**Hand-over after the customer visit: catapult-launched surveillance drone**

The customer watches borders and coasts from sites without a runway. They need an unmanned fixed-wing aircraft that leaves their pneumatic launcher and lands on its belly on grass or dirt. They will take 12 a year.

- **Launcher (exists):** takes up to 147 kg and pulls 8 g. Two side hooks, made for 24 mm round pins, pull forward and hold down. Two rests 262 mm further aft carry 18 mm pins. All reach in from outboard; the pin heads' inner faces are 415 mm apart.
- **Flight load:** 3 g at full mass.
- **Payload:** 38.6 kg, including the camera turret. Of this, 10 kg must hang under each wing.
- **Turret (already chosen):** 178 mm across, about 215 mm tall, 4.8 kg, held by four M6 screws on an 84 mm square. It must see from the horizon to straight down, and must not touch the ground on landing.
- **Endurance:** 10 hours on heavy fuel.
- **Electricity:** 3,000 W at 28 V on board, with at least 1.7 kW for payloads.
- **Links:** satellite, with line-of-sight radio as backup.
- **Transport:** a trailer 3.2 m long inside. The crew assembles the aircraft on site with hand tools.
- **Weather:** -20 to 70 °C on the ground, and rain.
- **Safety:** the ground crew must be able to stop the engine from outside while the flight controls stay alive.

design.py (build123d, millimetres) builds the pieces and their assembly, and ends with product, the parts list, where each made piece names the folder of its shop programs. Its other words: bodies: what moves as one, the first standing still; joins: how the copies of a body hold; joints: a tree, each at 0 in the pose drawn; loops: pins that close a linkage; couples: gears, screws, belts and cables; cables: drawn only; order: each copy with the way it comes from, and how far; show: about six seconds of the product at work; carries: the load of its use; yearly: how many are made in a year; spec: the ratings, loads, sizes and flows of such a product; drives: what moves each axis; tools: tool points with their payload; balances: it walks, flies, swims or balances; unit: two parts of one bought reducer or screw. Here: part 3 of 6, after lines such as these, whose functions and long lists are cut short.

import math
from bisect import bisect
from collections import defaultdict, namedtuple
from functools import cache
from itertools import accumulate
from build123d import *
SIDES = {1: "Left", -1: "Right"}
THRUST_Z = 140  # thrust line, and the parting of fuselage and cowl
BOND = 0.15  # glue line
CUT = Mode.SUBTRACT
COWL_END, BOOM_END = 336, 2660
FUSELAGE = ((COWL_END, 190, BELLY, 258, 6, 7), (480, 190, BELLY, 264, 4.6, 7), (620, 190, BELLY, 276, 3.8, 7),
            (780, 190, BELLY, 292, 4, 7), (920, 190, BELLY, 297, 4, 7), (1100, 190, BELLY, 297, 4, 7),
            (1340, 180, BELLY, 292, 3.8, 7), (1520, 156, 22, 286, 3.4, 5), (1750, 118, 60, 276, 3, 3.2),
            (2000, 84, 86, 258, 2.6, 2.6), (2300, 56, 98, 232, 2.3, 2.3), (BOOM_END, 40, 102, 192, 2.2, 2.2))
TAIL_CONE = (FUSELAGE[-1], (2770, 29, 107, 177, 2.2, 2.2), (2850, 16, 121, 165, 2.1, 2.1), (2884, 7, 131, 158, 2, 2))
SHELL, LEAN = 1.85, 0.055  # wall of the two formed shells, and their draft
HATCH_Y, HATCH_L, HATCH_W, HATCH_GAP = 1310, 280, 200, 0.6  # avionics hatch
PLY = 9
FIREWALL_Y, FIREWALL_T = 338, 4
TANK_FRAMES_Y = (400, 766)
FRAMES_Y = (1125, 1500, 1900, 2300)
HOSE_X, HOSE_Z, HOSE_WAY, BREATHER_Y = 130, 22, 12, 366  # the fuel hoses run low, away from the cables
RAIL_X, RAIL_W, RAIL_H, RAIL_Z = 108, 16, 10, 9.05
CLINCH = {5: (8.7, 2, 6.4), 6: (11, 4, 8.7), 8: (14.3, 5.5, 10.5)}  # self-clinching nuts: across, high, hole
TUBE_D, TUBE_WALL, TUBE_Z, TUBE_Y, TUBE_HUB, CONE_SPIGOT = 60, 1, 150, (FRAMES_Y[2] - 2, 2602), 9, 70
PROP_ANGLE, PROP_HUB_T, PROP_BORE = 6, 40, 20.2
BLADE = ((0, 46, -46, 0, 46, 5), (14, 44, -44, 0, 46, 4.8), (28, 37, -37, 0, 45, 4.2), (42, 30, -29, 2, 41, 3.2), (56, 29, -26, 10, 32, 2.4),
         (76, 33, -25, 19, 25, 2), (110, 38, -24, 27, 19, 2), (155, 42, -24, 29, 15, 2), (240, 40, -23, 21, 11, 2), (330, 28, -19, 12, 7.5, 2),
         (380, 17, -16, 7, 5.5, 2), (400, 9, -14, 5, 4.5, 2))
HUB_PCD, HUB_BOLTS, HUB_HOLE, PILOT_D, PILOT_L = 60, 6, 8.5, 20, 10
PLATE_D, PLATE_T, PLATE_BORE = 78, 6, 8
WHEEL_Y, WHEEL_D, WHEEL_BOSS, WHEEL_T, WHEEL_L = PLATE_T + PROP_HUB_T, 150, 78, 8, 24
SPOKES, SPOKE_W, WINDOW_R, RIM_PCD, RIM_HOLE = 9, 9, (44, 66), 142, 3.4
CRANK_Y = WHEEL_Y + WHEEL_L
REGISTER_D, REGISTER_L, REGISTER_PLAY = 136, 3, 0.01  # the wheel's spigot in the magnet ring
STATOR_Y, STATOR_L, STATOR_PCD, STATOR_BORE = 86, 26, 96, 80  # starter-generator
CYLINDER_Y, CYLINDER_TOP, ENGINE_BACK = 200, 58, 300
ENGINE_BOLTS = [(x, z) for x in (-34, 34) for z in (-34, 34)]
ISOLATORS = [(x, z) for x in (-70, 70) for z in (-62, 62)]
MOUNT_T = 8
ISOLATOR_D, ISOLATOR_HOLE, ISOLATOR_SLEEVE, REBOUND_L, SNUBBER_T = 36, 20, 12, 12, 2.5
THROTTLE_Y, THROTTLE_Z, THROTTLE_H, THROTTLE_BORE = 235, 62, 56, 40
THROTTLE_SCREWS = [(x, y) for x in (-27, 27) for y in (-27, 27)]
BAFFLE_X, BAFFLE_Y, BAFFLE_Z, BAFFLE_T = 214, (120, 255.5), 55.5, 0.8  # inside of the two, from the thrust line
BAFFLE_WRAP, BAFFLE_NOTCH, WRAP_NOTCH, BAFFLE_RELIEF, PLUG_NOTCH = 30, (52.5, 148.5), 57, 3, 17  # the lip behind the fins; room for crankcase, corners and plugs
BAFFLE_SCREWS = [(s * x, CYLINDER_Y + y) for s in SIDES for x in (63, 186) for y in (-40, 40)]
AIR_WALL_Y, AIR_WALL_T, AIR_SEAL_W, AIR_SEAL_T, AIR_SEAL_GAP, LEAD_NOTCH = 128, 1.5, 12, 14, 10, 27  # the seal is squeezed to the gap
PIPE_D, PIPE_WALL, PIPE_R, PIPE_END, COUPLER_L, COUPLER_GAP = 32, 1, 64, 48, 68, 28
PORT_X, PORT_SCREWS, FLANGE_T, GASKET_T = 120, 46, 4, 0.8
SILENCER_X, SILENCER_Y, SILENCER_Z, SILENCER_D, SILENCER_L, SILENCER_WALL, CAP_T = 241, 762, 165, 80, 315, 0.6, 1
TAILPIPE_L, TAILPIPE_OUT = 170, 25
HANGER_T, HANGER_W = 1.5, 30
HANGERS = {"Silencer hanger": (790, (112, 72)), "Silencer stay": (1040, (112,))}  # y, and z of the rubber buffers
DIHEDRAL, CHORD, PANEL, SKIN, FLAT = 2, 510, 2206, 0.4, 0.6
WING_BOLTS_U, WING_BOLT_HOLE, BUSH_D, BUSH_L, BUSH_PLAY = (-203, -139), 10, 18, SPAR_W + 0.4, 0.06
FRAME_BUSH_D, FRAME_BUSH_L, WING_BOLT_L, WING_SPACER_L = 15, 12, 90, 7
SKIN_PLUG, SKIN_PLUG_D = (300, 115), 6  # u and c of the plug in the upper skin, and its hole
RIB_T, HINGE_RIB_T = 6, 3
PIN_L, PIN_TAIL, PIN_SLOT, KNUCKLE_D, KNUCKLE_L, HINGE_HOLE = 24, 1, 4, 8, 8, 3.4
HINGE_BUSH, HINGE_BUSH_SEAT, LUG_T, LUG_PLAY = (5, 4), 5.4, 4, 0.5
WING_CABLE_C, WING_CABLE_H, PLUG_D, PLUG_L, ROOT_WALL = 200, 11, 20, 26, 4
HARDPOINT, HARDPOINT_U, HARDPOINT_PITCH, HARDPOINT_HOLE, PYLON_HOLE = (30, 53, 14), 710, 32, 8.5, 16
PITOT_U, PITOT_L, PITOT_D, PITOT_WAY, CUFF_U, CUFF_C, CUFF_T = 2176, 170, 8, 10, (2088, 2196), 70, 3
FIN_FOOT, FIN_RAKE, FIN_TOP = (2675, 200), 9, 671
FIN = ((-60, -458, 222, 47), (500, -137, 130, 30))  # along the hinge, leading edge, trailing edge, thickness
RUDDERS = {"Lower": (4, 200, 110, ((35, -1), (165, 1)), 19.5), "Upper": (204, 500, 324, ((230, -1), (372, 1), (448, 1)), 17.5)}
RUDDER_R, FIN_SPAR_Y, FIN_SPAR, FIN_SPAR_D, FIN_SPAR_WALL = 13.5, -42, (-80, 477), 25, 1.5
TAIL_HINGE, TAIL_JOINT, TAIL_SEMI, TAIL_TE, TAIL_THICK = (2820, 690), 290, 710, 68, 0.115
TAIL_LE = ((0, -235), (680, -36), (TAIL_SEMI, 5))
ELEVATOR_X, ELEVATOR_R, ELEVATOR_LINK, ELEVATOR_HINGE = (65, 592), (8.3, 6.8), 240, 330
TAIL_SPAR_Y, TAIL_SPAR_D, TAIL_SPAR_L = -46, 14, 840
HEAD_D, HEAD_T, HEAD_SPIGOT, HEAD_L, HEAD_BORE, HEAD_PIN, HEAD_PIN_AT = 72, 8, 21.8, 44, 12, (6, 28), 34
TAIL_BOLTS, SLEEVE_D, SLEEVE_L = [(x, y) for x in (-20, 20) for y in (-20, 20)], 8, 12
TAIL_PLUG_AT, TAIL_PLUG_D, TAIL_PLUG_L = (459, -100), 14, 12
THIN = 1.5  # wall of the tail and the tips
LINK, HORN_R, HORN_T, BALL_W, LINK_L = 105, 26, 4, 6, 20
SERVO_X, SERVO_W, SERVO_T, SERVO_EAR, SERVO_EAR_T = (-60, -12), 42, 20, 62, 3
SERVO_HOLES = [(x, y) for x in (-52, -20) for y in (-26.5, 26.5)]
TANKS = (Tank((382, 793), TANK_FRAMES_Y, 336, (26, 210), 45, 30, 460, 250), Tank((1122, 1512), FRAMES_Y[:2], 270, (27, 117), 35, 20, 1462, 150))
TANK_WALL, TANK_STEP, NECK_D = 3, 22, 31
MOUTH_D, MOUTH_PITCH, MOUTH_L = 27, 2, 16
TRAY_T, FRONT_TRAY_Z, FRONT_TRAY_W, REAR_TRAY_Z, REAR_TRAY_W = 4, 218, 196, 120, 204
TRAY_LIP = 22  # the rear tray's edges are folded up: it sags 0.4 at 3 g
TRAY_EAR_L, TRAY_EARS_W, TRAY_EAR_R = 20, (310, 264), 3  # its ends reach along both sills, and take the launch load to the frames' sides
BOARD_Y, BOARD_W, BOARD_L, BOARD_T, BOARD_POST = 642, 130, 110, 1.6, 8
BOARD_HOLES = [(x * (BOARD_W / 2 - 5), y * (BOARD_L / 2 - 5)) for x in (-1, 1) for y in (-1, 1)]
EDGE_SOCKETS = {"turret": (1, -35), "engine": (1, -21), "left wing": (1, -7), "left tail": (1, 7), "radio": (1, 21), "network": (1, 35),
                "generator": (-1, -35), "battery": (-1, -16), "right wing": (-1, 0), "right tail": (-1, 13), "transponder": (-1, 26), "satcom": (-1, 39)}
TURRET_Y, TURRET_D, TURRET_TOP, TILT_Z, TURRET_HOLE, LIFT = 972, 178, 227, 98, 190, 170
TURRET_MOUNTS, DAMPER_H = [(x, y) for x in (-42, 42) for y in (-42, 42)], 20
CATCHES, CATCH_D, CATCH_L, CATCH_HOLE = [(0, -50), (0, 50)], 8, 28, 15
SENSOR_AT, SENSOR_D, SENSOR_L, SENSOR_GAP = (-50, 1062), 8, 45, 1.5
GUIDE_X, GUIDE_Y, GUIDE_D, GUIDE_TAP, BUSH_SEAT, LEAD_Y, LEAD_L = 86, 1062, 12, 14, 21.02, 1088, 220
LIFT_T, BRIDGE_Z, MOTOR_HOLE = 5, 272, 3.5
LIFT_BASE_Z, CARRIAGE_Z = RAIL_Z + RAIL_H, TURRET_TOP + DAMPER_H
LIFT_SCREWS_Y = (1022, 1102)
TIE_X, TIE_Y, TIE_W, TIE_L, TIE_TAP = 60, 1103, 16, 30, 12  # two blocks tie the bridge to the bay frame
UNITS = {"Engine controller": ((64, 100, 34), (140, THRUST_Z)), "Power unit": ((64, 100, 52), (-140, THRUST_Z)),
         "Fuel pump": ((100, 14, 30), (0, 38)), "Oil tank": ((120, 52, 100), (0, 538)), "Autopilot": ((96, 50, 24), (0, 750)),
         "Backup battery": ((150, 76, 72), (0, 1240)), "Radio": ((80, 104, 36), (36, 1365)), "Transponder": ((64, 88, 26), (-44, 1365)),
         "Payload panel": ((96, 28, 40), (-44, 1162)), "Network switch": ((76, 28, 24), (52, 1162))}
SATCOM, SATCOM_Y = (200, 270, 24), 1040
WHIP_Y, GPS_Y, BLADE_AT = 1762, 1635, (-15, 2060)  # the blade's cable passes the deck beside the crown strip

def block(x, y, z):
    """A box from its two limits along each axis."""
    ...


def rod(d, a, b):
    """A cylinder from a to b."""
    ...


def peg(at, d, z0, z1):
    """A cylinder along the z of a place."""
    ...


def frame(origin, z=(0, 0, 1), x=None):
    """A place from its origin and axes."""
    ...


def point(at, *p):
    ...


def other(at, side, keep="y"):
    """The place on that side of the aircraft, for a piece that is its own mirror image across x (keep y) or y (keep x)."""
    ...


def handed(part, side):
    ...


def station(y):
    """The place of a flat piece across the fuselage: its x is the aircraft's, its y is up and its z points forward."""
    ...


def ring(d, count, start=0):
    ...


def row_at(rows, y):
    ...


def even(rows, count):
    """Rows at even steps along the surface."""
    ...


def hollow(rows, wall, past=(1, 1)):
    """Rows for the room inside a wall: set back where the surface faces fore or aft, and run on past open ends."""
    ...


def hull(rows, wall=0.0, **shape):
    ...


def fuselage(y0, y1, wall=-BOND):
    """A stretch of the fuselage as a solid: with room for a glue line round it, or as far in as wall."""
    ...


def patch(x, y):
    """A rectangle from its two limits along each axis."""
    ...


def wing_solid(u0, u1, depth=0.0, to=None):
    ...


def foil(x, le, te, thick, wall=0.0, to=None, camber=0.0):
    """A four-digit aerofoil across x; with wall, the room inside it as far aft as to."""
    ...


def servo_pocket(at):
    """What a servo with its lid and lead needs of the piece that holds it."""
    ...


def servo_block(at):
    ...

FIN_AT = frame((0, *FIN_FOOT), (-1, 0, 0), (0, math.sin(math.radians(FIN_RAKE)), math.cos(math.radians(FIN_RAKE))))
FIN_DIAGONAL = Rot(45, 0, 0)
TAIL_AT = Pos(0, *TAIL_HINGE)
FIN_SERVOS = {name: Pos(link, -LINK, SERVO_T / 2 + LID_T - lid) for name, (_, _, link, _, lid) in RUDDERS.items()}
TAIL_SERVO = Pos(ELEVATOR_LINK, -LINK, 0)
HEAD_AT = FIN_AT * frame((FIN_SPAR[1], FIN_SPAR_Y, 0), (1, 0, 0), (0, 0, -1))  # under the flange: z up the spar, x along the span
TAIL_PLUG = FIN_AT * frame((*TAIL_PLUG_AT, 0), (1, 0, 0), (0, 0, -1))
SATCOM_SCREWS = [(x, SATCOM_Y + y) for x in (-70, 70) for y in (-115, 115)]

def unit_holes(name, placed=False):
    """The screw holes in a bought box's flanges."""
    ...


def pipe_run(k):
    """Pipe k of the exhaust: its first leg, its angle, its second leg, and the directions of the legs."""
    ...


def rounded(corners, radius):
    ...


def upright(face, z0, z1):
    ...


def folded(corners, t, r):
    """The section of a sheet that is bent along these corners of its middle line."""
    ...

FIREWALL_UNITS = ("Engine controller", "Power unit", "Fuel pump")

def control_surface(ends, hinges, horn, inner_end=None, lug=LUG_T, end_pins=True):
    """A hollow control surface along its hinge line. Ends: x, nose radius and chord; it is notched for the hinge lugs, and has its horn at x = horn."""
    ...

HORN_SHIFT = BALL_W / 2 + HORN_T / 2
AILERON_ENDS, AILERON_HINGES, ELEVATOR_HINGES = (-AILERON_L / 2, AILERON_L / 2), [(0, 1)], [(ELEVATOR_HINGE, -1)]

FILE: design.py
@cache
def make_pitot_cuff():
    with BuildPart() as cuff:
        add(wing_solid(*CUFF_U, -BOND - CUFF_T))
        add(block(CUFF_U, (-10, CUFF_C), (-40, 60)), mode=Mode.INTERSECT)
        add(rod(PITOT_D + 8, (PITOT_U, -22, 0), (PITOT_U, 6, 0)))
        add([wing_solid(CUFF_U[0] - 1, CUFF_U[1] + 1, -BOND), rod(PITOT_D + BOND, (PITOT_U, -30, 0), (PITOT_U, 10, 0))], mode=CUT)
    return cuff.part


# ---- Tail ----

FIN_LUGS = [x for rudder in RUDDERS.values() for x, _ in rudder[3]]
ELEVATOR_GAP = (ELEVATOR_X[0] - 1, ELEVATOR_X[1] + 1)


def fin_row(x):
    return tuple(a + (b - a) * (x - FIN[0][0]) / (FIN[1][0] - FIN[0][0]) for a, b in zip(*FIN))


def above(z):
    """All that lies above z, in the fin's frame."""
    return FIN_AT.inverse() * block((-100, 100), (2300, 3000), (z, 800))


def fin_body():
    """Its x runs up the rudders' hinge, its y aft."""
    to_fin, post = FIN_AT.inverse(), -RUDDER_R - 1
    tube = lambda d, x: rod(d, (-90, FIN_SPAR_Y, 0), (x, FIN_SPAR_Y, 0))
    ribs = [block((x, x + 2), (-500, 0), (-30, 30)).cut(block((x - 1, x + 3), (fin_row(x)[1] + 40, -70), (-9, 9))) for x in (20, 200)]
    with BuildPart() as fin:
        add(Solid.make_loft([foil(*row) for row in FIN], True))
        room = Solid.make_loft([foil(*fin_row(x), THIN, post - 2) for x in (FIN[0][0] - 2, 480)], True)
        add(room.cut(above(FIN_TOP - 16), tube(FIN_SPAR_D + 3.5, 500), *ribs, *(servo_block(at) for at in FIN_SERVOS.values())), mode=CUT)
        add([block((-100, 600), (post, 300), (-40, 40)), above(FIN_TOP), to_fin * fuselage(2150, 2700)], mode=CUT)
        for x in FIN_LUGS:
            add([block((x - LUG_T / 2, x + LUG_T / 2), (post - 1, 0), (-6, 6)), rod(12, (x - LUG_T / 2, 0, 0), (x + LUG_T / 2, 0, 0))])
        add([*(rod(HINGE_BUSH_SEAT, (x - LUG_T, 0, 0), (x + LUG_T, 0, 0)) for x in FIN_LUGS), tube(FIN_SPAR_D + 2 * BOND, FIN_SPAR[1] + 1)], mode=CUT)
        add([c for at in FIN_SERVOS.values() for c in servo_pocket(at)], mode=CUT)
        add([to_fin * peg(TAIL_PLUG, d, z, 10) for d, z in ((TAIL_PLUG_D + 2 * BOND, -TAIL_PLUG_L), (TAIL_PLUG_D - 3, -20))], mode=CUT)
        add(to_fin * HEAD_AT * rod(HEAD_PIN[0] + 0.2, (-20, 0, -HEAD_PIN_AT), (20, 0, -HEAD_PIN_AT)), mode=CUT)
    return fin.part


@cache
def make_fin():
    """It lies across the diagonal of the printer's room."""
    body = fin_body()
    with BuildPart() as fin:
        with Locations(FIN_DIAGONAL):
            add(body)
    return fin.part


@cache
def make_tail_head():
    """Bonded and pinned in the fin's spar. Its four screws lie 40 apart, and bear 630 N each at 50 N m of roll."""
    with BuildPart() as head:
        with BuildSketch(Plane.XZ):
            Polygon((HEAD_BORE / 2, -HEAD_L), (HEAD_SPIGOT / 2 - 1, -HEAD_L), (HEAD_SPIGOT / 2, 1 - HEAD_L), (HEAD_SPIGOT / 2, 0), (HEAD_D / 2, 0),
                    (HEAD_D / 2, HEAD_T - 1), (HEAD_D / 2 - 1, HEAD_T), (HEAD_BORE / 2, HEAD_T), align=None)
        revolve(axis=Axis.Z)
        with Locations(*[(x, y, HEAD_T) for x, y in TAIL_BOLTS]):
            Hole(2.5, HEAD_T)
        add(rod(HEAD_PIN[0], (-HEAD_D, 0, -HEAD_PIN_AT), (HEAD_D, 0, -HEAD_PIN_AT)), mode=CUT)
    return head.part


@cache
def make_rudder(name):
    x0, x1, link, hinges, _ = RUDDERS[name]
    surface = control_surface([(x, RUDDER_R, fin_row(x)[2]) for x in (x0, x1)], hinges, link - HORN_SHIFT, min(x1 - 4, 466), end_pins=False)
    with BuildPart() as rudder:
        add(surface)
        add(above(FIN_TOP - 4), mode=CUT)
    return rudder.part


@cache
def make_tail_cone():
    """Closes the boom; its spigot is the socket of the fin's spar and of the boom's tube."""
    rows, y0 = even(TAIL_CONE, 7), BOOM_END - CONE_SPIGOT
    socket = [block((-60, 60), (y0 - 2, y0 + 3), (80, 220)), along(TUBE_D + 5, y0 - 2, TUBE_Y[1], 0, TUBE_Z)]
    tube = lambda d, x0: FIN_AT * rod(d, (x0, FIN_SPAR_Y, 0), (20, FIN_SPAR_Y, 0))
    shape = dict(lean=LEAN, count=8)
    wall = (FIN_AT * block((-130, 20), (FIN_SPAR_Y - 1.5, FIN_SPAR_Y + 1.5), (-60, 60))).cut(*(along(12, y0, BOOM_END, s * 26, THRUST_Z + 6) for s in SIDES))
    with BuildPart() as cone:
        add(hull([(BOOM_END + BOND, *rows[0][1:]), *rows[1:]], **shape))
        add(hull(hollow(rows, 2, (-8, -6)), 2, **shape), mode=CUT)
        add(fuselage(y0, BOOM_END + 4, SHELL + BOND))
        add(fuselage(y0 - 1, BOOM_END + 10, SHELL + 3).cut(tube(FIN_SPAR_D + 8, -130), wall, *socket), mode=CUT)
        add([tube(FIN_SPAR_D + 2 * BOND, FIN_SPAR[0] - 0.3), along(TUBE_D + 2 * BOND, y0 - 3, TUBE_Y[1] + 0.5, 0, TUBE_Z)], mode=CUT)
    return cone.part


def tail_section(x, wall=0.0):
    (xa, a), (xb, b) = TAIL_LE[:2] if abs(x) <= TAIL_LE[1][0] else TAIL_LE[1:]
    le = a + (b - a) * (abs(x) - xa) / (xb - xa)
    return foil(x, le, TAIL_TE, TAIL_THICK * (TAIL_TE - le), wall, -ELEVATOR_R[0] - 3.5 if wall else None)


def elevator_gap(side):
    """The room that an elevator turns in."""
    (x0, x1), (r0, r1) = ELEVATOR_GAP, ELEVATOR_R
    corners = [(side * x, y) for x, y in ((x0, -r0 - 1), (x1, -r1 - 1), (x1, 100), (x0, 100))]
    return upright(Face(Wire.make_polygon(corners)), -30, 30)


def tail_tube(d, x0, x1, y=TAIL_SPAR_Y):
    return rod(d, (x0, y, 0), (x1, y, 0))


def end_hinge(x, toward):
    """The seat of a bush in a face of the elevator's gap, and room behind it for the pin's end."""
    return [tail_tube(d, x - toward, x + toward * deep, 0) for d, deep in ((HINGE_BUSH_SEAT, HINGE_BUSH[1]), (PIN_SLOT, PIN_L - KNUCKLE_L))]


@cache
def make_tailplane_centre():
    """Its origin lies on the elevators' hinge."""
    seat = FIN_TOP + 0.3 - TAIL_HINGE[1]
    head, plug = (TAIL_AT.inverse() * at for at in (HEAD_AT, TAIL_PLUG))
    servos, bolts = [other(TAIL_SERVO, s, "x") for s in SIDES], [head * Pos(x, y, HEAD_T) for x, y in TAIL_BOLTS]
    solid = [*(servo_block(at) for at in servos), tail_tube(TAIL_SPAR_D + 4, -300, 300), block((-300, 300), (TAIL_SPAR_Y - 1, TAIL_SPAR_Y + 1), (-30, 30)),
             peg(head, HEAD_D + 5, -30, HEAD_T + 3), peg(plug, TAIL_PLUG_D + 5, -10, TAIL_PLUG_L + 3), *(peg(at, 19, 0, 40) for at in bolts),
             *(block((x - 1.5, x + 1.5), (point(head, x, y, 0).Y, TAIL_SPAR_Y), (-30, 30)) for x, y in TAIL_BOLTS[::2])]
    with BuildPart() as centre:
        add(Solid.make_loft([tail_section(x) for x in (-TAIL_JOINT, 0, TAIL_JOINT)], True))
        with BuildSketch(Plane.XY.offset(seat)):
            with Locations((0, -154)):
                Ellipse(14, 74)
        extrude(amount=14)
        add(Solid.make_loft([tail_section(x, THIN) for x in (-TAIL_JOINT - 1, 0, TAIL_JOINT + 1)], True).cut(*solid), mode=CUT)
        add([elevator_gap(s) for s in SIDES] + [c for at in servos for c in servo_pocket(at)], mode=CUT)
        add([tail_tube(TAIL_SPAR_D + 2 * BOND, -300, 300), *(c for s in SIDES for c in end_hinge(s * ELEVATOR_GAP[0], -s))], mode=CUT)
        add([peg(head, HEAD_D + 0.6, -30, HEAD_T), peg(plug, TAIL_PLUG_D + 2 * BOND, -10, TAIL_PLUG_L + 0.3), peg(plug, TAIL_PLUG_D - 3, 0, TAIL_PLUG_L + 5)], mode=CUT)
        add([c for at in bolts for c in (peg(at, SLEEVE_D + 0.2, -1, SLEEVE_L + 1), peg(at, 16, SLEEVE_L, 40))], mode=CUT)
    return centre.part


@cache
def make_tailplane_panel():
    """The same piece serves both sides."""
    lug = (ELEVATOR_HINGE - LUG_T / 2, ELEVATOR_HINGE + LUG_T / 2)
    with BuildPart() as panel:
        add(Solid.make_loft([tail_section(x) for x in (TAIL_JOINT + BOND, TAIL_LE[1][0], TAIL_SEMI)], True))
        add(Solid.make_loft([tail_section(x, THIN) for x in (TAIL_JOINT - 1, 585)], True).cut(tail_tube(TAIL_SPAR_D + 4, 280, TAIL_SPAR_L / 2 + 4)), mode=CUT)
        add(elevator_gap(1), mode=CUT)
        add([block(lug, (-10.5, 0), (-4.5, 4.5)), tail_tube(9, *lug, 0)])
        add([tail_tube(TAIL_SPAR_D + 2 * BOND, 280, TAIL_SPAR_L / 2 + 1), tail_tube(HINGE_BUSH_SEAT, *lug, 0), *end_hinge(ELEVATOR_GAP[1], 1)], mode=CUT)
    return panel.part


@cache
def make_elevator(side):
    return handed(control_surface([(x, r, TAIL_TE) for x, r in zip(ELEVATOR_X, ELEVATOR_R)], ELEVATOR_HINGES, ELEVATOR_LINK - HORN_SHIFT), side)


# ---- Propeller, engine and exhaust. Turning pieces have their z along the thrust line, pointing forward ----

def blade_section(row):
    """A section across the blade: the leading edge lies at +y and forward."""
    r, lead, trail, deep, thick, n = row
    foil_like = min(max(r - 40, 0) / 100, 1)  # the root is an oval
    points = []
    for k in range(25):
        cos, sin = math.cos(2 * math.pi * k / 24), math.sin(2 * math.pi * k / 24)
        out = (abs(cos) ** n + abs(sin) ** n) ** (-1 / n)
        s, full = (1 - out * cos) / 2, out * sin * (1 + 0.3 * foil_like * cos) / 2
        points.append(Vector(r, lead + (trail - lead) * s, deep * (0.5 - s) + thick * (full + 0.6 * foil_like * s * (1 - s))))
    ways = [(points[1] - points[23]) / 2, (points[13] - points[11]) / 2]
    return Wire([Edge.make_spline(half, ends, parameters=list(range(13)), scale=False) for half, ends in ((points[:13], ways), (points[12:], ways[::-1]))])

@cache
def make_propeller():
    # 800 x 530 pitch, of laminated maple
    blade = Solid.make_loft([blade_section(row_at(BLADE, r)) for r in (0, 14, 28, 42, 56, 76, 100, 130, 165, 205, 250, 295, 335, 365, 385, BLADE[-1][0])])
    with BuildPart() as propeller:
        with PolarLocations(0, 2):
            add(blade)
        add([block((-90, 90), (-90, 90), (s * PROP_HUB_T / 2, s * PROP_HUB_T)) for s in (-1, 1)], mode=CUT)
        Hole(PROP_BORE / 2)
        with PolarLocations(HUB_PCD / 2, HUB_BOLTS):
            Hole(HUB_HOLE / 2)
    return propeller.part


@cache
def make_hub_plate():
    with BuildPart() as plate:
        with BuildSketch(Plane.XZ):
            Polygon((PLATE_BORE / 2, -PILOT_L), (PILOT_D / 2 - 0.8, -PILOT_L), (PILOT_D / 2, 0.8 - PILOT_L), (PILOT_D / 2, 0), (PLATE_D / 2, 0),
                    (PLATE_D / 2, PLATE_T - 1), (PLATE_D / 2 - 1, PLATE_T), (PLATE_BORE / 2, PLATE_T), align=None)
        revolve(axis=Axis.Z)
        with PolarLocations(HUB_PCD / 2, HUB_BOLTS):
            Hole(HUB_HOLE / 2)
    return plate.part


def wheel_window():
    """One of the windows between the spokes, about +x."""
    inner, outer = WINDOW_R
    half = math.radians(180 / SPOKES)
    apex = SPOKE_W / 2 / math.sin(half)
    wedge = Face(Wire.make_polygon([(apex, 0), (apex + 90, -90 * math.tan(half)), (apex + 90, 90 * math.tan(half))]))
    face = (wedge & Face(Wire.make_circle(outer), [Wire.make_circle(inner)])).face()
    return face.fillet_2d(3.5, face.vertices())


@cache
def make_spoked_wheel():
    """Spaces the propeller from the crank flange and centres the generator's magnet ring on its spigot; the two are balanced as one."""
    window, spigot = wheel_window(), (REGISTER_D - REGISTER_PLAY) / 2
    with BuildPart() as wheel:
        with BuildSketch(Plane.XZ):
            Polygon((PILOT_D / 2, 0), (spigot - 0.5, 0), (spigot, 0.5), (spigot, REGISTER_L), (WHEEL_D / 2, REGISTER_L), (WHEEL_D / 2, WHEEL_T),
                    (WHEEL_BOSS / 2, WHEEL_T), (WHEEL_BOSS / 2, WHEEL_L), (PILOT_D / 2, WHEEL_L), align=None)
        revolve(axis=Axis.Z)
        with BuildSketch():
            with PolarLocations(0, SPOKES, 90 + 180 / SPOKES):
                add(window)
        extrude(amount=WHEEL_T, mode=CUT)
        with PolarLocations(HUB_PCD / 2, HUB_BOLTS):
            Hole(HUB_HOLE / 2)
        with PolarLocations(RIM_PCD / 2, SPOKES, 90):
            Hole(RIM_HOLE / 2)
    return wheel.part


@cache
def make_engine_mount():
    with BuildPart() as mount:
        with BuildSketch() as outline:
            RectangleRounded(96, 96, 14)
            for x, z in ISOLATORS[:2]:
                SlotCenterToCenter(2 * math.hypot(x, z), 40, math.degrees(math.atan2(z, x)))
            Circle(24, mode=CUT)
            with Locations(*ENGINE_BOLTS):
                Circle(4.5, mode=CUT)
            with Locations(*ISOLATORS):
                Circle(ISOLATOR_HOLE / 2, mode=CUT)
        extrude(amount=MOUNT_T)
    return mount.part


def baffle_openings(up):
    """What is cut from a baffle's flat middle, in the aircraft's x and y."""
    x, y = BAFFLE_NOTCH
    cuts = [rounded([(-x, y), (x, y), (x, 300), (-x, 300)], 3) + patch((-WRAP_NOTCH, WRAP_NOTCH), (BAFFLE_Y[1] - BAFFLE_RELIEF, 300)),
            *(Pos(at) * Face(Wire.make_circle(2.25)) for at in BAFFLE_SCREWS)]
    return cuts + [patch((s * (PORT_X - 33), s * (PORT_X + 33)), (CYLINDER_Y - 24, CYLINDER_Y + 24)) for s in SIDES if up > 0]


@cache
def make_baffle(up):
    """Closes the fins of both cylinders from above or below, and turns the air in behind the barrels. Both are drawn as the upper one lies."""
    t, (y0, y1) = BAFFLE_T, BAFFLE_Y
    x, z, end = BAFFLE_X + t / 2, BAFFLE_Z + t / 2, y1 - BAFFLE_RELIEF
    channel = folded([(-x, 0.2), (-x, z), (x, z), (x, 0.2)], t, t)
    wrap = folded([(end - 1, z), (y1 + t / 2, z), (y1 + t / 2, BAFFLE_Z - BAFFLE_WRAP)], t, t)
    with BuildPart() as baffle:
        extrude(station(y0) * channel, end - y0, dir=(0, 1, 0))
        extrude(Plane.YZ * wrap, BAFFLE_X - BAFFLE_RELIEF, both=True)
        extrude(baffle_openings(up), BAFFLE_Z + 2 * t, dir=(0, 0, 1), mode=CUT)
        add(rod(PLUG_NOTCH, (-2 * x, CYLINDER_Y, 0), (2 * x, CYLINDER_Y, 0)), mode=CUT)
    return baffle.part


@cache
def make_baffle_seal():
    """Drawn as it lies free. The generator's leads pass under the upper one, and air for the crankcase under the lower."""
    x, z = BAFFLE_X + BAFFLE_T, BAFFLE_Z + BAFFLE_T
    with BuildPart() as seal:
        with BuildSketch(Plane.XZ.offset(-AIR_WALL_Y)) as section:
            add(patch((-x - AIR_SEAL_T, x + AIR_SEAL_T), (0, z + AIR_SEAL_T)))
            fillet(section.vertices().group_by(Axis.Y)[-1], AIR_SEAL_T)
            add([patch((-x, x), (0, z)), patch((-LEAD_NOTCH / 2, LEAD_NOTCH / 2), (0, z + AIR_SEAL_GAP - 1))], mode=CUT)
        extrude(amount=AIR_SEAL_W / 2, both=True)
    return seal.part


@cache
def make_pipe(k):
    """Starts along z and bends toward x."""
    lead, angle, tail = pipe_run(k)[:3]
    with BuildPart() as pipe:
        with BuildLine(Plane.XZ) as path:
            first = Line((0, 0), (0, lead))
            bend = JernArc((0, lead), (0, 1), PIPE_R, -angle)
            Line(bend @ 1, bend @ 1 + (bend % 1) * tail)
        with BuildSketch():
            Circle(PIPE_D / 2)
            Circle(PIPE_D / 2 - PIPE_WALL, mode=CUT)
        sweep(path=path.wire())
    return pipe.part


@cache
def make_port_flange(t=FLANGE_T, bore=PIPE_D + 0.3):
    """The gasket under it has the same outline."""
    with BuildPart() as flange:
        with BuildSketch():
            SlotOverall(PORT_SCREWS + 14, 22)
            Circle(PIPE_D / 2 + 6)
            Circle(bore / 2, mode=CUT)
            with GridLocations(PORT_SCREWS, 0, 2, 1):
                Circle(2.75, mode=CUT)
        extrude(amount=t)
    return flange.part


@cache
def make_silencer_cap():
    with BuildPart() as cap:
        with BuildSketch():
            Circle(SILENCER_D / 2 - SILENCER_WALL - 0.15)
            Circle(PIPE_D / 2 + 0.15, mode=CUT)
        extrude(amount=CAP_T)
    return cap.part


TAILPIPE_HOLES = (20, 45, 70, 95)


@cache
def make_tailpipe():
    with BuildPart() as pipe:
        with BuildSketch():
            Circle(PIPE_D / 2)
            Circle(PIPE_D / 2 - PIPE_WALL, mode=CUT)
        extrude(amount=TAILPIPE_L)
        add([rod(8, (-20, 0, z), (20, 0, z)) for z in TAILPIPE_HOLES], mode=CUT)
    return pipe.part


@cache
def make_hanger(name):
    """Welded to the can; its y is the aircraft's z."""
    heights = HANGERS[name][1]
    low, high = min(heights) - 12, SILENCER_Z + 10
    with BuildPart() as hanger:
        with BuildSketch():
            with Locations((0, (low + high) / 2)):
                RectangleRounded(HANGER_W, high - low, 6)
            with Locations(*[(0, z) for z in heights]):
                Circle(3.3, mode=CUT)
        extrude(amount=HANGER_T)
    return hanger.part


# ---- Tanks, trays and turret lift ----

def tank_body(tank, wall=0.0):
    w, h, z = tank.w - 2 * wall, tank.z[1] - tank.z[0] - 2 * wall, sum(tank.z) / 2
    shoulders = tank.frames[0] + PLY + 0.3 + wall, tank.frames[1] - 0.3 - wall
    with BuildPart() as body:
        with Locations((0, sum(shoulders) / 2, z)):
            Box(w, shoulders[1] - shoulders[0], h)
        fillet(body.edges().filter_by(Axis.Y), tank.corner - wall)
        fillet(body.faces().filter_by(Axis.Y).edges(), 10 - wall)
        with BuildPart() as ends:
            with Locations((0, sum(tank.y) / 2, z)):
                Box(w - 2 * TANK_STEP, tank.y[1] - tank.y[0] - 2 * wall, h - 2 * TANK_STEP)
            fillet(ends.edges().filter_by(Axis.Y), tank.end_corner - wall)
            fillet(ends.faces().filter_by(Axis.Y).edges(), 10 - wall)
        add(rod(NECK_D - 2 * wall, (0, tank.neck_y, z), (0, tank.neck_y, tank.neck_top - wall)))
        if wall:
            fillet([edge for face in body.faces() for wire in face.inner_wires() for edge in wire.edges()], wall)
    return body.part


@cache
def make_tank(k):
    """22 litres ahead of the centre of gravity and 8 behind it; the stepped ends lie in two frames."""
    tank = TANKS[k]
    outside, room = tank_body(tank), tank_body(tank, TANK_WALL)
    with BuildPart() as vessel:
        add(outside)
        add(room, mode=CUT)
        add(rod(MOUTH_D, (0, tank.neck_y, tank.neck_top - MOUTH_L), (0, tank.neck_y, tank.neck_top + 1)), mode=CUT)
    return vessel.part


FRONT_UNITS, REAR_UNITS = ("Oil tank", "Autopilot"), ("Backup battery", "Radio", "Transponder", "Payload panel", "Network switch")
PAYLOAD_HOLES = [(x, HATCH_Y + y) for x in (-84, 84) for y in (-110, 110)]  # M4, for a payload's rack over the boxes


@cache
def make_front_tray():
    y0, y1 = TANK_FRAMES_Y[0] - 4, 790
    with BuildPart() as tray:
        with BuildSketch():
            with Locations((0, (y0 + y1) / 2)):
                RectangleRounded(FRONT_TRAY_W, y1 - y0, 3)
            with Locations((0, TANKS[0].neck_y)):
                RectangleRounded(150, 70, 20, mode=CUT)
            with Locations(UNITS["Oil tank"][1]):
                SlotOverall(110, 36, mode=CUT)
            with Locations(*[p for name in FRONT_UNITS for p in unit_holes(name, True)]):
                Circle(2, mode=CUT)
            with Locations(*[(x, BOARD_Y + y) for x, y in BOARD_HOLES]):
                Circle(1.5, mode=CUT)
            with Locations((0, BOARD_Y)):
                RectangleRounded(104, 88, 15, mode=CUT)
            with Locations(UNITS["Autopilot"][1]):
                SlotOverall(110, 32, mode=CUT)
        extrude(amount=TRAY_T)
    return tray.part


REAR_TRAY_Y = (FRAMES_Y[0], FRAMES_Y[1] + PLY)
REAR_TRAY_FLAT = REAR_TRAY_W / 2 - 2 * TRAY_T  # from the middle to where the bends begin
REAR_LIP_Y = (REAR_TRAY_Y[0] + TRAY_EAR_L + TRAY_T, REAR_TRAY_Y[1] - TRAY_EAR_L - TRAY_T)
REAR_TRAY_HOLES = [*(p for name in REAR_UNITS for p in unit_holes(name, True)), *PAYLOAD_HOLES]


def rear_tray_windows():
    with BuildSketch() as windows:
        for (w, l, _), at in map(UNITS.get, REAR_UNITS):
            with Locations(at):
                RectangleRounded(w - 32, l - 8, 8)
        with Locations((0, TANKS[1].neck_y)):
            Circle(NECK_D / 2 + 12)
        with Locations(*[(s * 60, TANKS[1].neck_y + 2) for s in SIDES]):
            RectangleRounded(44, 54, 8)
    return windows.sketch


def rear_tray_floor():
    """The flat between the bends, with its ears; a round relief parts each lip from them."""
    with BuildSketch() as floor:
        add(patch((-REAR_TRAY_FLAT, REAR_TRAY_FLAT), REAR_TRAY_Y))
        for w, end, lip, inward in zip(TRAY_EARS_W, REAR_TRAY_Y, REAR_LIP_Y, (1, -1)):
            with Locations((0, end + inward * TRAY_EAR_L / 2)):
                RectangleRounded(w, TRAY_EAR_L, TRAY_EAR_R)
            with Locations(*[(s * REAR_TRAY_FLAT, lip - inward * TRAY_T / 2) for s in SIDES]):
                Circle(TRAY_T / 2, mode=CUT)
    return floor.sketch


@cache
def make_rear_tray():
    x, t = (REAR_TRAY_W - TRAY_T) / 2, TRAY_T
    channel, windows = folded([(-x, TRAY_LIP), (-x, t / 2), (x, t / 2), (x, TRAY_LIP)], t, t), rear_tray_windows()
    floor = rear_tray_floor()
    with BuildPart() as tray:
        extrude(station(REAR_LIP_Y[0]) * channel, REAR_LIP_Y[1] - REAR_LIP_Y[0], dir=(0, 1, 0))
        extrude(floor, t, dir=(0, 0, 1))
        extrude(windows, t, dir=(0, 0, 1), mode=CUT)
        with Locations(*[(*at, t) for at in REAR_TRAY_HOLES]):
            Hole(2, t)
    return tray.part


GUIDES = [(s * GUIDE_X, GUIDE_Y) for s in SIDES]
GUIDE_L = BRIDGE_Z - LIFT_BASE_Z - LIFT_T
BUSH_SCREWS = [(x + u, y + v) for x, y in GUIDES for u, v in ring(32, 4, 45)]
MOTOR_SCREWS = [(x, LEAD_Y + y) for x in (-15.5, 15.5) for y in (-15.5, 15.5)]
NUT_SCREWS = [(x, LEAD_Y + y) for x, y in ring(16, 4)]


@cache
def make_lift_base():
    with BuildPart() as base:
        with BuildSketch():
            with Locations((0, sum(LIFT_SCREWS_Y) / 2)):
                RectangleRounded(2 * RAIL_X + 22, LIFT_SCREWS_Y[1] - LIFT_SCREWS_Y[0] + 24, 6)
            with Locations((0, TURRET_Y)):
                Circle(TURRET_HOLE / 2, mode=CUT)
            with Locations(*[(s * RAIL_X, y) for s in SIDES for y in LIFT_SCREWS_Y]):
                Circle(2.75, mode=CUT)
            with Locations(*GUIDES):
                Circle(3.3, mode=CUT)
        extrude(amount=LIFT_T)
    return base.part


@cache
def make_guide_rod():
    with BuildPart() as guide:
        Cylinder(GUIDE_D / 2, GUIDE_L)
        add([rod(6, (0, 0, s * GUIDE_L / 2), (0, 0, s * (GUIDE_L / 2 - GUIDE_TAP))) for s in (-1, 1)], mode=CUT)
    return guide.part


@cache
def make_lift_bridge():
    with BuildPart() as bridge:
        with BuildSketch():
            with Locations((0, GUIDE_Y)):
                SlotCenterToCenter(2 * GUIDE_X, 26)
            with Locations((0, LEAD_Y - 4)):
                RectangleRounded(54, 54, 5)
            with Locations(*[(s * TIE_X, (GUIDE_Y + TIE_Y) / 2) for s in SIDES]):
                SlotCenterToCenter(TIE_Y - GUIDE_Y, TIE_W, 90)
            with Locations(*[(s * TIE_X, TIE_Y) for s in SIDES]):
                Circle(2.75, mode=CUT)
            with Locations((0, LEAD_Y)):
                Circle(11.15, mode=CUT)
            with Locations(*MOTOR_SCREWS):
                Circle(MOTOR_HOLE / 2, mode=CUT)
            with Locations(SENSOR_AT):
                Circle(SENSOR_D / 2, mode=CUT)
            with Locations(*GUIDES):
                Circle(3.3, mode=CUT)
        extrude(amount=LIFT_T)
    return bridge.part


@cache
def make_bridge_block():
    """Its origin lies on the bay frame's face."""
    with BuildPart() as tie:
        add(block((-TIE_W / 2, TIE_W / 2), (-TIE_L, 0), (-TIE_W / 2, TIE_W / 2)))
        add(along(5, -TIE_TAP, 0), mode=CUT)
        with Locations((0, TIE_Y - FRAMES_Y[0], TIE_W / 2)):
            Hole(2.5)
    return tie.part


@cache
def make_carriage():
    with BuildPart() as carriage:
        with BuildSketch() as outline:
            Polygon((0, TURRET_Y - 70), (56, TURRET_Y - 54), (GUIDE_X + 24, GUIDE_Y - 22), (GUIDE_X + 24, GUIDE_Y + 24), (20, LEAD_Y + 18), (-20, LEAD_Y + 18),
                    (-GUIDE_X - 24, GUIDE_Y + 24), (-GUIDE_X - 24, GUIDE_Y - 22), (-56, TURRET_Y - 54), align=None)
            fillet(outline.vertices(), 10)
            with Locations((0, TURRET_Y)):
                Circle(30, mode=CUT)
                with Locations(*TURRET_MOUNTS):
                    Circle(3.3, mode=CUT)
                with Locations(*CATCHES):
                    Circle(CATCH_HOLE / 2, mode=CUT)
            with Locations(*GUIDES):
                Circle(BUSH_SEAT / 2, mode=CUT)
            with Locations(*BUSH_SCREWS):
                Circle(2, mode=CUT)
            with Locations((0, LEAD_Y)):
                Circle(5.25, mode=CUT)
            with Locations(*NUT_SCREWS):
                Circle(1.5, mode=CUT)
        extrude(amount=LIFT_T)
    return carriage.part


@cache
def make_distribution_board():
    with BuildPart() as board:
        with BuildSketch():
            RectangleRounded(BOARD_W, BOARD_L, 3)
            with Locations(*BOARD_HOLES):
                Circle(1.6, mode=CUT)
            with Locations(*[(s * (BOARD_W / 2 - 6.6), y) for name, (s, y) in EDGE_SOCKETS.items() if name not in ("generator", "battery")]):
                Circle(1.5, mode=CUT)  # for the sockets' pegs
        extrude(amount=BOARD_T)
    return board.part


# ---- Bought units ----

LOW = (Align.CENTER, Align.CENTER, Align.MIN)
HIGH = (Align.CENTER, Align.CENTER, Align.MAX)


def along(d, y0, y1, x=0, z=0):
    return rod(d, (x, y0, z), (x, y1, z))


@cache
def make_engine():
    """Crankcase and finned cylinders; its origin lies on the thrust line."""
    y, top = CYLINDER_Y, CYLINDER_TOP
    with BuildPart() as engine:
        with Locations((0, (150 + ENGINE_BACK) / 2)):
            Box(112, ENGINE_BACK - 150, 2 * THROTTLE_Z)
        fillet(engine.edges().filter_by(Axis.Y), 20)
        add([along(110, STATOR_Y + STATOR_L, 151), along(STATOR_BORE, STATOR_Y, 120)])
        for s in SIDES:
            add([rod(84, (0, y, 0), (s * 208, y, 0)), block((s * 50, s * 68), (y - 48, y + 48), (-48, 48)), block((s * (PORT_X - 32), s * (PORT_X + 32)), (y - 23, y + 23), (0, top)),
                 rod(14, (s * 200, y, 0), (s * 228, y, 0)), rod(22, (s * 228, y, 0), (s * 252, y, 0))])
            fin = Plane.YZ * Pos(y, 0) * rounded([(-54, -54), (54, -54), (54, 54), (-54, 54)], 16)
            add([Solid.extrude(Pos(s * x, 0, 0) * fin, (s * 2.5, 0, 0)) for x in range(78, 215, 11)])
        add([rod(10, (*at, -BAFFLE_Z), (*at, BAFFLE_Z)) for at in BAFFLE_SCREWS])
        add([rod(d, a, b) for d, a, b in ENGINE_TAPS], mode=CUT)
        add([along(30.1, STATOR_Y - 1, 270), rod(THROTTLE_BORE, (0, THROTTLE_Y, 25), (0, THROTTLE_Y, 70)),
             *(rod(PIPE_D - 2 * PIPE_WALL, (s * PORT_X, y, 30), (s * PORT_X, y, top + 1)) for s in SIDES)], mode=CUT)
    return engine.part


ENGINE_TAPS = [*((8, (x, ENGINE_BACK, z), (x, ENGINE_BACK - 18, z)) for x, z in ENGINE_BOLTS),
               *((5, (x, STATOR_Y + STATOR_L, z), (x, STATOR_Y + STATOR_L + 13, z)) for x, z in ring(STATOR_PCD, 4, 45)),
               *((5, (s * PORT_X + k * PORT_SCREWS / 2, CYLINDER_Y, CYLINDER_TOP), (s * PORT_X + k * PORT_SCREWS / 2, CYLINDER_Y, CYLINDER_TOP - 12)) for s in SIDES for k in (-1, 1)),
               *((4, (*at, up * BAFFLE_Z), (*at, up * (BAFFLE_Z - 11))) for at in BAFFLE_SCREWS for up in (1, -1)),
               *((5, (x, THROTTLE_Y + y, THROTTLE_Z), (x, THROTTLE_Y + y, THROTTLE_Z - 12)) for x, y in THROTTLE_SCREWS)]


@cache
def make_crankshaft():
    with BuildPart() as crank:
        Cylinder(WHEEL_BOSS / 2, 14, align=HIGH)
        Cylinder(15, 269 - CRANK_Y, align=HIGH)
        Cylinder(PILOT_D / 2 - 0.01, WHEEL_L + 14, align=LOW)  # pilot for wheel and propeller
        with PolarLocations(HUB_PCD / 2, HUB_BOLTS):
            Hole(4, 14)
    return crank.part


@cache
def make_generator_stator():
    with BuildPart() as stator:
        Cylinder(65, STATOR_L, align=LOW)
        with PolarLocations(62, 18, 10):
            Box(10, 3, 3 * STATOR_L, mode=CUT)
        with Locations((0, 0, STATOR_L)):
            Hole(54, STATOR_L - 8)
        Hole(STATOR_BORE / 2 + 0.03)
        with PolarLocations(STATOR_PCD / 2, 4, 45):
            Hole(2.75)
    return stator.part


@cache
def make_generator_rotor():
    with BuildPart() as rotor:
        Cylinder(WHEEL_D / 2, STATOR_Y + STATOR_L - CRANK_Y + REGISTER_L, align=HIGH)
        CounterBoreHole(66, REGISTER_D / 2, REGISTER_L + 0.5)
        with PolarLocations(RIM_PCD / 2, SPOKES, 90):
            Hole(1.5, 10)
    return rotor.part


@cache
def make_throttle_body():
    with BuildPart() as body:
        with BuildSketch():
            RectangleRounded(68, 68, 7)
        extrude(amount=6)
        Cylinder(THROTTLE_BORE / 2 + 4, THROTTLE_H, align=LOW)
        add([block((20, 50), (-17, 17), (12, 46)), rod(14, (-30, 0, 29), (0, 0, 29))])  # its servo
        Hole(THROTTLE_BORE / 2)
        add(rod(6.06, (-27, 0, 29), (40, 0, 29)), mode=CUT)
        with Locations(*THROTTLE_SCREWS):
            Cylinder(2.75, 12, mode=CUT)
    return body.part


@cache
def make_butterfly():
    with BuildPart() as butterfly:
        add(rod(6, (-26.9, 0, 0), (39.9, 0, 0)))
        Cylinder(THROTTLE_BORE / 2 - 0.2, 1.5)
    return butterfly.part


@cache
def make_air_filter():
    with BuildPart() as cone:
        Cylinder(28, 12, align=LOW)
        with Locations((0, 0, 12)):
            Cone(40, 32, 58, align=LOW)
        Cylinder(THROTTLE_BORE / 2 + 4, 8, align=LOW, mode=CUT)
        Cylinder(THROTTLE_BORE / 2, 62, align=LOW, mode=CUT)
    return cone.part


@cache
def make_coupler():
    """A steel bellows: its collar at -z is welded on, and its slit sleeve at +z is drawn shut by a clip."""
    with BuildPart() as coupler:
        Cylinder(PIPE_D / 2 + 1.5, COUPLER_L)
        with Locations((0, 0, 7 - COUPLER_L / 2)):
            Cylinder(PIPE_D / 2 + 3.5, 10)
        with Locations(*[(0, 0, z) for z in (-12, -4, 4, 12)]):
            Cylinder(PIPE_D / 2 + 4, 4)
        with Locations((0, 0, 17)):
            Cylinder(PIPE_D / 2 + 3.5, 2)
        with PolarLocations(0, 3):  # tie springs between two rings of lugs
            add([rod(5, (25, 0, -24), (25, 0, 16)), *(block((PIPE_D / 2 + 2, 28), (-3.5, 3.5), z) for z in ((-26, -24), (16, 18)))])
        Hole(PIPE_D / 2 + 0.02)
        with Locations((0, 0, COUPLER_L / 2)):
            Box(2 * PIPE_D, 1, 26, mode=CUT)
    return coupler.part


@cache
def make_clip(d):
    with BuildPart() as clip:
        Cylinder(d / 2 + 1.5, 12)
        with Locations((d / 2 + 3.5, 0, 0)):
            Box(8, 16, 10)
        add(along(6, -13, 13, d / 2 + 4.5))
        Hole(d / 2)
    return clip.part


@cache
def make_isolator():
    """Stands on the firewall; its steel sleeve runs on through the mount and the rebound ring."""
    high = FIREWALL_Y - ENGINE_BACK - MOUNT_T
    with BuildPart() as isolator:
        for d, length in ((ISOLATOR_D, high), (ISOLATOR_HOLE - 0.5, high + MOUNT_T), (ISOLATOR_SLEEVE, high + MOUNT_T + REBOUND_L)):
            Cylinder(d / 2, length, align=LOW)
        Hole(4.2)
    return isolator.part


@cache
def make_buffer(d, h, thread, stud):
    with BuildPart() as buffer:
        Cylinder(d / 2, h, align=LOW)
        Cylinder(thread / 2, stud, align=HIGH)
        with Locations((0, 0, h)):
            Hole(thread / 2, thread)
    return buffer.part


@cache
def make_unit(name):
    """A boxed unit on its screw flanges, with its sockets."""
    w, l, h = UNITS[name][0]
    with BuildPart() as unit:
        with BuildSketch():
            RectangleRounded(w, l, 4)
        extrude(amount=h - 6)
        with BuildSketch():
            RectangleRounded(*((w + 24, l) if name == "Fuel pump" else (w, l + 24)), 4)
            with Locations(*unit_holes(name)):
                Circle(2.25, mode=CUT)
        extrude(amount=3)
        if name in FIREWALL_UNITS[:2]:
            with Locations((0, 0, h - 6)):
                with GridLocations(8, 0, 7, 1):
                    Box(2, l - 8, 6, align=LOW)  # cooling fins
            add(block((-18, 18), (l / 2, l / 2 + 6), (6, h - 6)))
        else:
            with Locations((0, 0 if name == "Fuel pump" else l / 2 - 12, h - 6)):
                Box(w - 12, 12, 6, align=LOW)
    return unit.part


@cache
def make_tank_cap():
    with BuildPart() as cap:
        Cylinder(21, 10, align=LOW)
        Cylinder(MOUTH_D / 2, MOUTH_L - 4, align=HIGH)
        add(rod(6, (-36, 0, 5), (36, 0, 5)))  # feed and vent
    return cap.part


@cache
def make_fuel_coupling():
    """Its nose lies flush in the belly; the feed hose runs through its two nipples."""
    with BuildPart() as coupling:
        Cylinder(9, 2, align=LOW)
        Cylinder(7, 24, align=LOW)
        Cylinder(HOSE_WAY / 2 - 0.1, SHELL + 0.8, align=HIGH)
        add([rod(6, (0, 0, 20), (0, 0, 36)), rod(6, (0, 0, 16), (-18, 0, 16))])
        add(rod(7, (0, 0, -5), (0, 0, 8)), mode=CUT)
    return coupling.part


@cache
def make_satcom_terminal():
    with BuildPart() as terminal:
        with BuildSketch():
            RectangleRounded(*SATCOM[:2], 12)
        extrude(amount=-SATCOM[2])
        with Locations(*[(x, y - SATCOM_Y) for x, y in SATCOM_SCREWS]):
            Hole(2, 9)
    return terminal.part


@cache
def make_aerial(d, h, whip):
    """A sealed foot on a stub that passes the deck, with or without a whip."""
    with BuildPart() as aerial:
        Cone(d / 2, d / 2 - 4, h, align=LOW)
        Cylinder(5.9, 10, align=HIGH)
        if whip:
            Cylinder(3, whip, align=LOW)
            with Locations((0, 0, whip - 60)):
                Cylinder(4.5, 60, align=LOW)
    return aerial.part


@cache
def make_blade_aerial():
    """Stands on the boom, clear of the ground."""
    y = BLADE_AT[1]
    at = frame((0, y, row_at(FUSELAGE, y)[3] - 10), (-1, 0, 0), (0, 0, 1))
    with BuildPart() as blade:
        add(at * upright(Face(Wire.make_polygon([(0, -70), (150, 125), (132, 152), (0, 35)])), -4, 0))
        add(at * block((1, 20), (-40, 34), (-1, 24)))  # its foot is bonded to the deck, over the cable's hole
        add(fuselage(y - 100, y + 80), mode=CUT)
    return blade.part


@cache
def make_pitot_probe():
    with BuildPart() as probe:
        Cylinder(PITOT_D / 2, PITOT_L, align=LOW)
        chamfer(probe.edges().group_by(Axis.Z)[-1], 2)
        Cylinder(PITOT_D / 2, 24, align=HIGH)
        with Locations((0, 0, PITOT_L)):
            Hole(1, 20)
    return probe.part


@cache
def make_tip_lamp():
    with BuildPart() as lamp:
        with BuildSketch():
            Ellipse(52, 15)
        with BuildSketch(Plane.XY.offset(5.5)):
            Ellipse(45, 12)
        with BuildSketch(Plane.XY.offset(9.5)):
            Ellipse(28, 6)
        loft()
    return lamp.part


@cache
def make_stop_switch():
    with BuildPart() as switch:
        add([block((-6.5, 6.5), (-4, 4), (-13, -3)), block((-5, 5), (-0.4, 0.4), (-18, -13)), rod(6, (0, 0, -3), (0, 0, 5)), rod(3, (0, 0, 5), (0, 0, 14.7))])
    return switch.part


@cache
def make_thin_nut(d, flats, high):
    with BuildPart() as nut:
        with BuildSketch():
            RegularPolygon(flats / 2, 6, major_radius=False)
            Circle(d / 2, mode=CUT)
        extrude(amount=high)
    return nut.part


@cache
def make_washer(d, across, t):
    with BuildPart() as washer:
        Cylinder(across / 2, t, align=LOW)
        Hole(d / 2 + 0.2)
    return washer.part


@cache
def make_clinch_nut(d):
    across, high, shank = CLINCH[d]
    with BuildPart() as nut:
        Cylinder(across / 2, high, align=LOW)
        Cylinder(shank / 2, 0.9, align=HIGH)
        Hole(d / 2)
    return nut.part


@cache
def make_frame_bush():
    """Its origin lies at the end that meets the spar's bush."""
    with BuildPart() as bush:
        Cylinder(FRAME_BUSH_D / 2, FRAME_BUSH_L, align=LOW)
        Hole(WING_BOLT_HOLE / 2 + 0.01)
        chamfer(bush.edges().filter_by(GeomType.CIRCLE), 0.4)
    return bush.part


@cache
def make_skin_plug():
    with BuildPart() as plug:
        Cone(SKIN_PLUG_D, SKIN_PLUG_D - 2, 1.2, align=LOW)
        Cylinder(SKIN_PLUG_D / 2 - 0.1, SKIN, align=HIGH)
    return plug.part


@cache
def make_wing_bolt():
    # ISO 7379: the ground shoulder lies in all three bushes, and ends 1.4 short of the washer
    with BuildPart() as bolt:
        with BuildSketch(Plane.XZ):
            Polygon((0, 7), (7.4, 7), (8, 6.4), (8, 0), (4.99, 0), (4.99, 0.5 - WING_BOLT_L), (4.5, -WING_BOLT_L), (4, -WING_BOLT_L), (4, -WING_BOLT_L - 12),
                    (3, -WING_BOLT_L - 13), (0, -WING_BOLT_L - 13), align=None)
        revolve(axis=Axis.Z)
        with BuildSketch(Plane.XY.offset(7)):
            RegularPolygon(2.5, 6, major_radius=False)
        extrude(amount=-4, mode=CUT)
    return bolt.part


@cache
def make_wing_plug(male):
    """The halves of a wing's connector meet at z = 0."""
    flange = RIB_T if male else ROOT_WALL - 0.3
    with BuildPart() as plug:
        Cylinder(PLUG_D / 2, PLUG_L, align=LOW)
        with Locations((0, 0, flange)):
            Cylinder(PLUG_D / 2 + 4, 2, align=LOW)
        if male:
            Cylinder(7, 12, align=HIGH)
            chamfer(plug.edges().group_by(Axis.Z)[0], 1)
        else:
            Cylinder(7.15, 13, align=LOW, mode=CUT)
    return plug.part


@cache
def make_grommet(d, length):
    with BuildPart() as grommet:
        Cylinder(d / 2 + 3, 2, align=LOW)
        Cylinder(d / 2 - 0.05, length, align=HIGH)
        Hole(d / 2 - 2)
    return grommet.part


@cache
def make_tail_plug(male):
    """The halves meet at z = 0 as the tailplane is set down."""
    with BuildPart() as plug:
        Cylinder(TAIL_PLUG_D / 2, TAIL_PLUG_L, align=LOW)
        if male:
            Cylinder(4.5, 7, align=HIGH)
            chamfer(plug.edges().group_by(Axis.Z)[0], 1)
        else:
            Cylinder(4.65, 8, align=LOW, mode=CUT)
    return plug.part


@cache
def make_pylon_socket():
    """Its origin lies on the skin's outside."""
    with BuildPart() as socket:
        Cylinder(PYLON_HOLE / 2 - 0.1, 12, align=LOW)
        with Locations((0, 0, SKIN + BOND)):
            Cylinder(PYLON_HOLE / 2 + 4, 1.5, align=LOW)
        Cylinder(5, 1, align=LOW, mode=CUT)
    return socket.part


@cache
def make_turret_base():
    with BuildPart() as base:
        Cylinder(76, 35, align=HIGH)
        with Locations(*TURRET_MOUNTS, *CATCHES):
            Hole(3, 20)
        Cylinder(10, 8, align=LOW)  # socket
        add(rod(60.1, (0, 0, -35), (0, 0, -20)), mode=CUT)
    return base.part


@cache
def make_turret_yoke():
    """Its origin lies on the tilt axis."""
    top = TURRET_TOP - 35.2 - TILT_Z
    with BuildPart() as yoke:
        with Locations((0, 0, top)):
            Cylinder(TURRET_D / 2, top + 84, align=HIGH)
        fillet(yoke.edges().group_by(Axis.Z)[0], 32)
        add([rod(174, (-56, 0, 0), (56, 0, 0)), block((-56, 56), (-100, 100), (-100, 20)), rod(30.1, (-70, 0, 0), (70, 0, 0))], mode=CUT)
        add([rod(92, (s * 75, 0, 0), (s * 95, 0, 0)) - rod(86, (s * 74, 0, 0), (s * 83, 0, 0)) for s in SIDES], mode=CUT)  # side covers
        add(rod(60, (0, 0, top - 1), (0, 0, top + 15)))
    return yoke.part


@cache
def make_turret_head():
    with BuildPart() as head:
        Sphere(86, rotation=(0, 90, 0))
        Box(111.6, 200, 200, mode=Mode.INTERSECT)
        add(rod(30, (-69.9, 0, 0), (69.9, 0, 0)))
        add([block((-60, 60), (-100, -70), (-60, 60)), along(52, -90, -66, -16, 0), along(26, -90, -66, 28, 14), along(14, -90, -66, 28, -16)], mode=CUT)
    return head.part


@cache
def make_lift_motor():
    # NEMA 17, its flange down
    with BuildPart() as motor:
        Box(42.3, 42.3, 40, align=LOW)
        chamfer(motor.edges().filter_by(Axis.Z), 4.5)
        Cylinder(11, 2, align=HIGH)
        add([rod(8.1, (0, 0, -2), (0, 0, 20)), *(rod(3, (x, y - LEAD_Y, 0), (x, y - LEAD_Y, 6)) for x, y in MOTOR_SCREWS)], mode=CUT)
    return motor.part


@cache
def make_lead_screw():
    with BuildPart() as screw:
        add(rod(8, (0, 0, -LEAD_L), (0, 0, 19.9)))
    return screw.part


@cache
def make_lead_nut():
    with BuildPart() as nut:
        Cylinder(11, 3.5, align=LOW)
        add(rod(10.2, (0, 0, -10), (0, 0, 5)))
        Hole(4.05)
        with PolarLocations(8, 4):
            Hole(1.75)
    return nut.part


@cache
def make_guide_bush():
    with BuildPart() as bush:
        Cylinder(21, 6, align=LOW)
        Cylinder(10.5, 51, align=HIGH)
        Hole(GUIDE_D / 2 + 0.02)
        with Locations((0, 0, 6)):
            with PolarLocations(16, 4, 45):
                CounterBoreHole(2.25, 3.75, 4, 6)
    return bush.part


@cache
def make_servo_case():
    """The output's axis is x; it lies flat on its ears."""
    low = -SERVO_T / 2
    with BuildPart() as case:
        add(block(SERVO_X, (-SERVO_W / 2, SERVO_W / 2), (low, -low)))
        fillet(case.edges().filter_by(Axis.X).group_by(Axis.Z)[-1], 3)
        add(block(SERVO_X, (-SERVO_EAR / 2, SERVO_EAR / 2), (low, low + SERVO_EAR_T)))
        add([rod(8.06, (SERVO_X[1] - 14, 0, 0), (0, 0, 0)), *(rod(3.2, (x, y, low), (x, y, 0)) for x, y in SERVO_HOLES)], mode=CUT)
    return case.part


@cache
def make_servo_arm():
    with BuildPart() as arm:
        with BuildSketch(Plane.YZ.offset(-BALL_W / 2 - HORN_T)):
            Circle(7)
            with Locations((0, -HORN_R / 2)):
                SlotCenterToCenter(HORN_R, 9, 90)
            with Locations((0, -HORN_R)):
                Circle(1.5, mode=CUT)
        extrude(amount=HORN_T)
        add(rod(8, (SERVO_X[1] - 13.9, 0, 0), (-BALL_W / 2 - 1, 0, 0)))
    return arm.part


@cache
def make_ball_link():
    with BuildPart() as link:
        add([rod(9, (-2.2, 0, 0), (2.2, 0, 0)), rod(5.2, (0, 0, 3), (0, 0, LINK_L))])
        Sphere(3.53, mode=CUT)
        add(rod(3, (0, 0, 9), (0, 0, LINK_L)), mode=CUT)
    return link.part


@cache
def make_link_ball():
    with BuildPart() as ball:
        Sphere(3.5)
        Box(8, 8, BALL_W, mode=Mode.INTERSECT)
        Hole(1.5)
    return ball.part


HEADS = {"Cap": {3: (5.5, 3, 2.5), 4: (7, 4, 3), 5: (8.5, 5, 4), 6: (10, 6, 5), 8: (13, 8, 6)},
         "Button": {4: (7.6, 2.2, 2.5), 6: (10.5, 3.3, 4)}, "Countersunk": {5: (11.2, 3.1, 3)}, "Tapping": {2.9: (5.5, 2.4, 2), 3.5: (6.6, 2.9, 2.4)}}
WASHER_T, SMALL_WASHER, LARGE_WASHER = 1.6, (4, 9, 0.8), (5, 15, 1)
NUTS = {3: (5.5, 4), 8: (13, 9.2)}


@cache
def make_screw(kind, d, length):
    across, high, key = HEADS[kind][d]
    sunk = kind == "Countersunk"
    head = {"Cap": [(d / 2, 0), (across / 2, 0), (across / 2, 0.9 * high), (0.45 * across, high), (0, high)], "Countersunk": [(d / 2, -high), (across / 2, 0), (0, 0)]}.get(
        kind, [(d / 2, 0), (across / 2, 0), (across / 2, 0.25 * high), (0.4 * across, 0.7 * high), (0.27 * across, high), (0, high)])
    with BuildPart() as screw:
        with BuildSketch(Plane.XZ):
            Polygon((0, -length), (0.38 * d, -length), (d / 2, 0.12 * d - length), *head, align=None)
        revolve(axis=Axis.Z)
        with BuildSketch(Plane.XY.offset(0 if sunk else high)):
            if kind == "Tapping":
                Rectangle(key * 1.3, 0.7)
                Rectangle(0.7, key * 1.3)
            else:
                RegularPolygon(key / 2, 6, major_radius=False)
        extrude(amount=-0.55 * high, mode=CUT)
    return screw.part
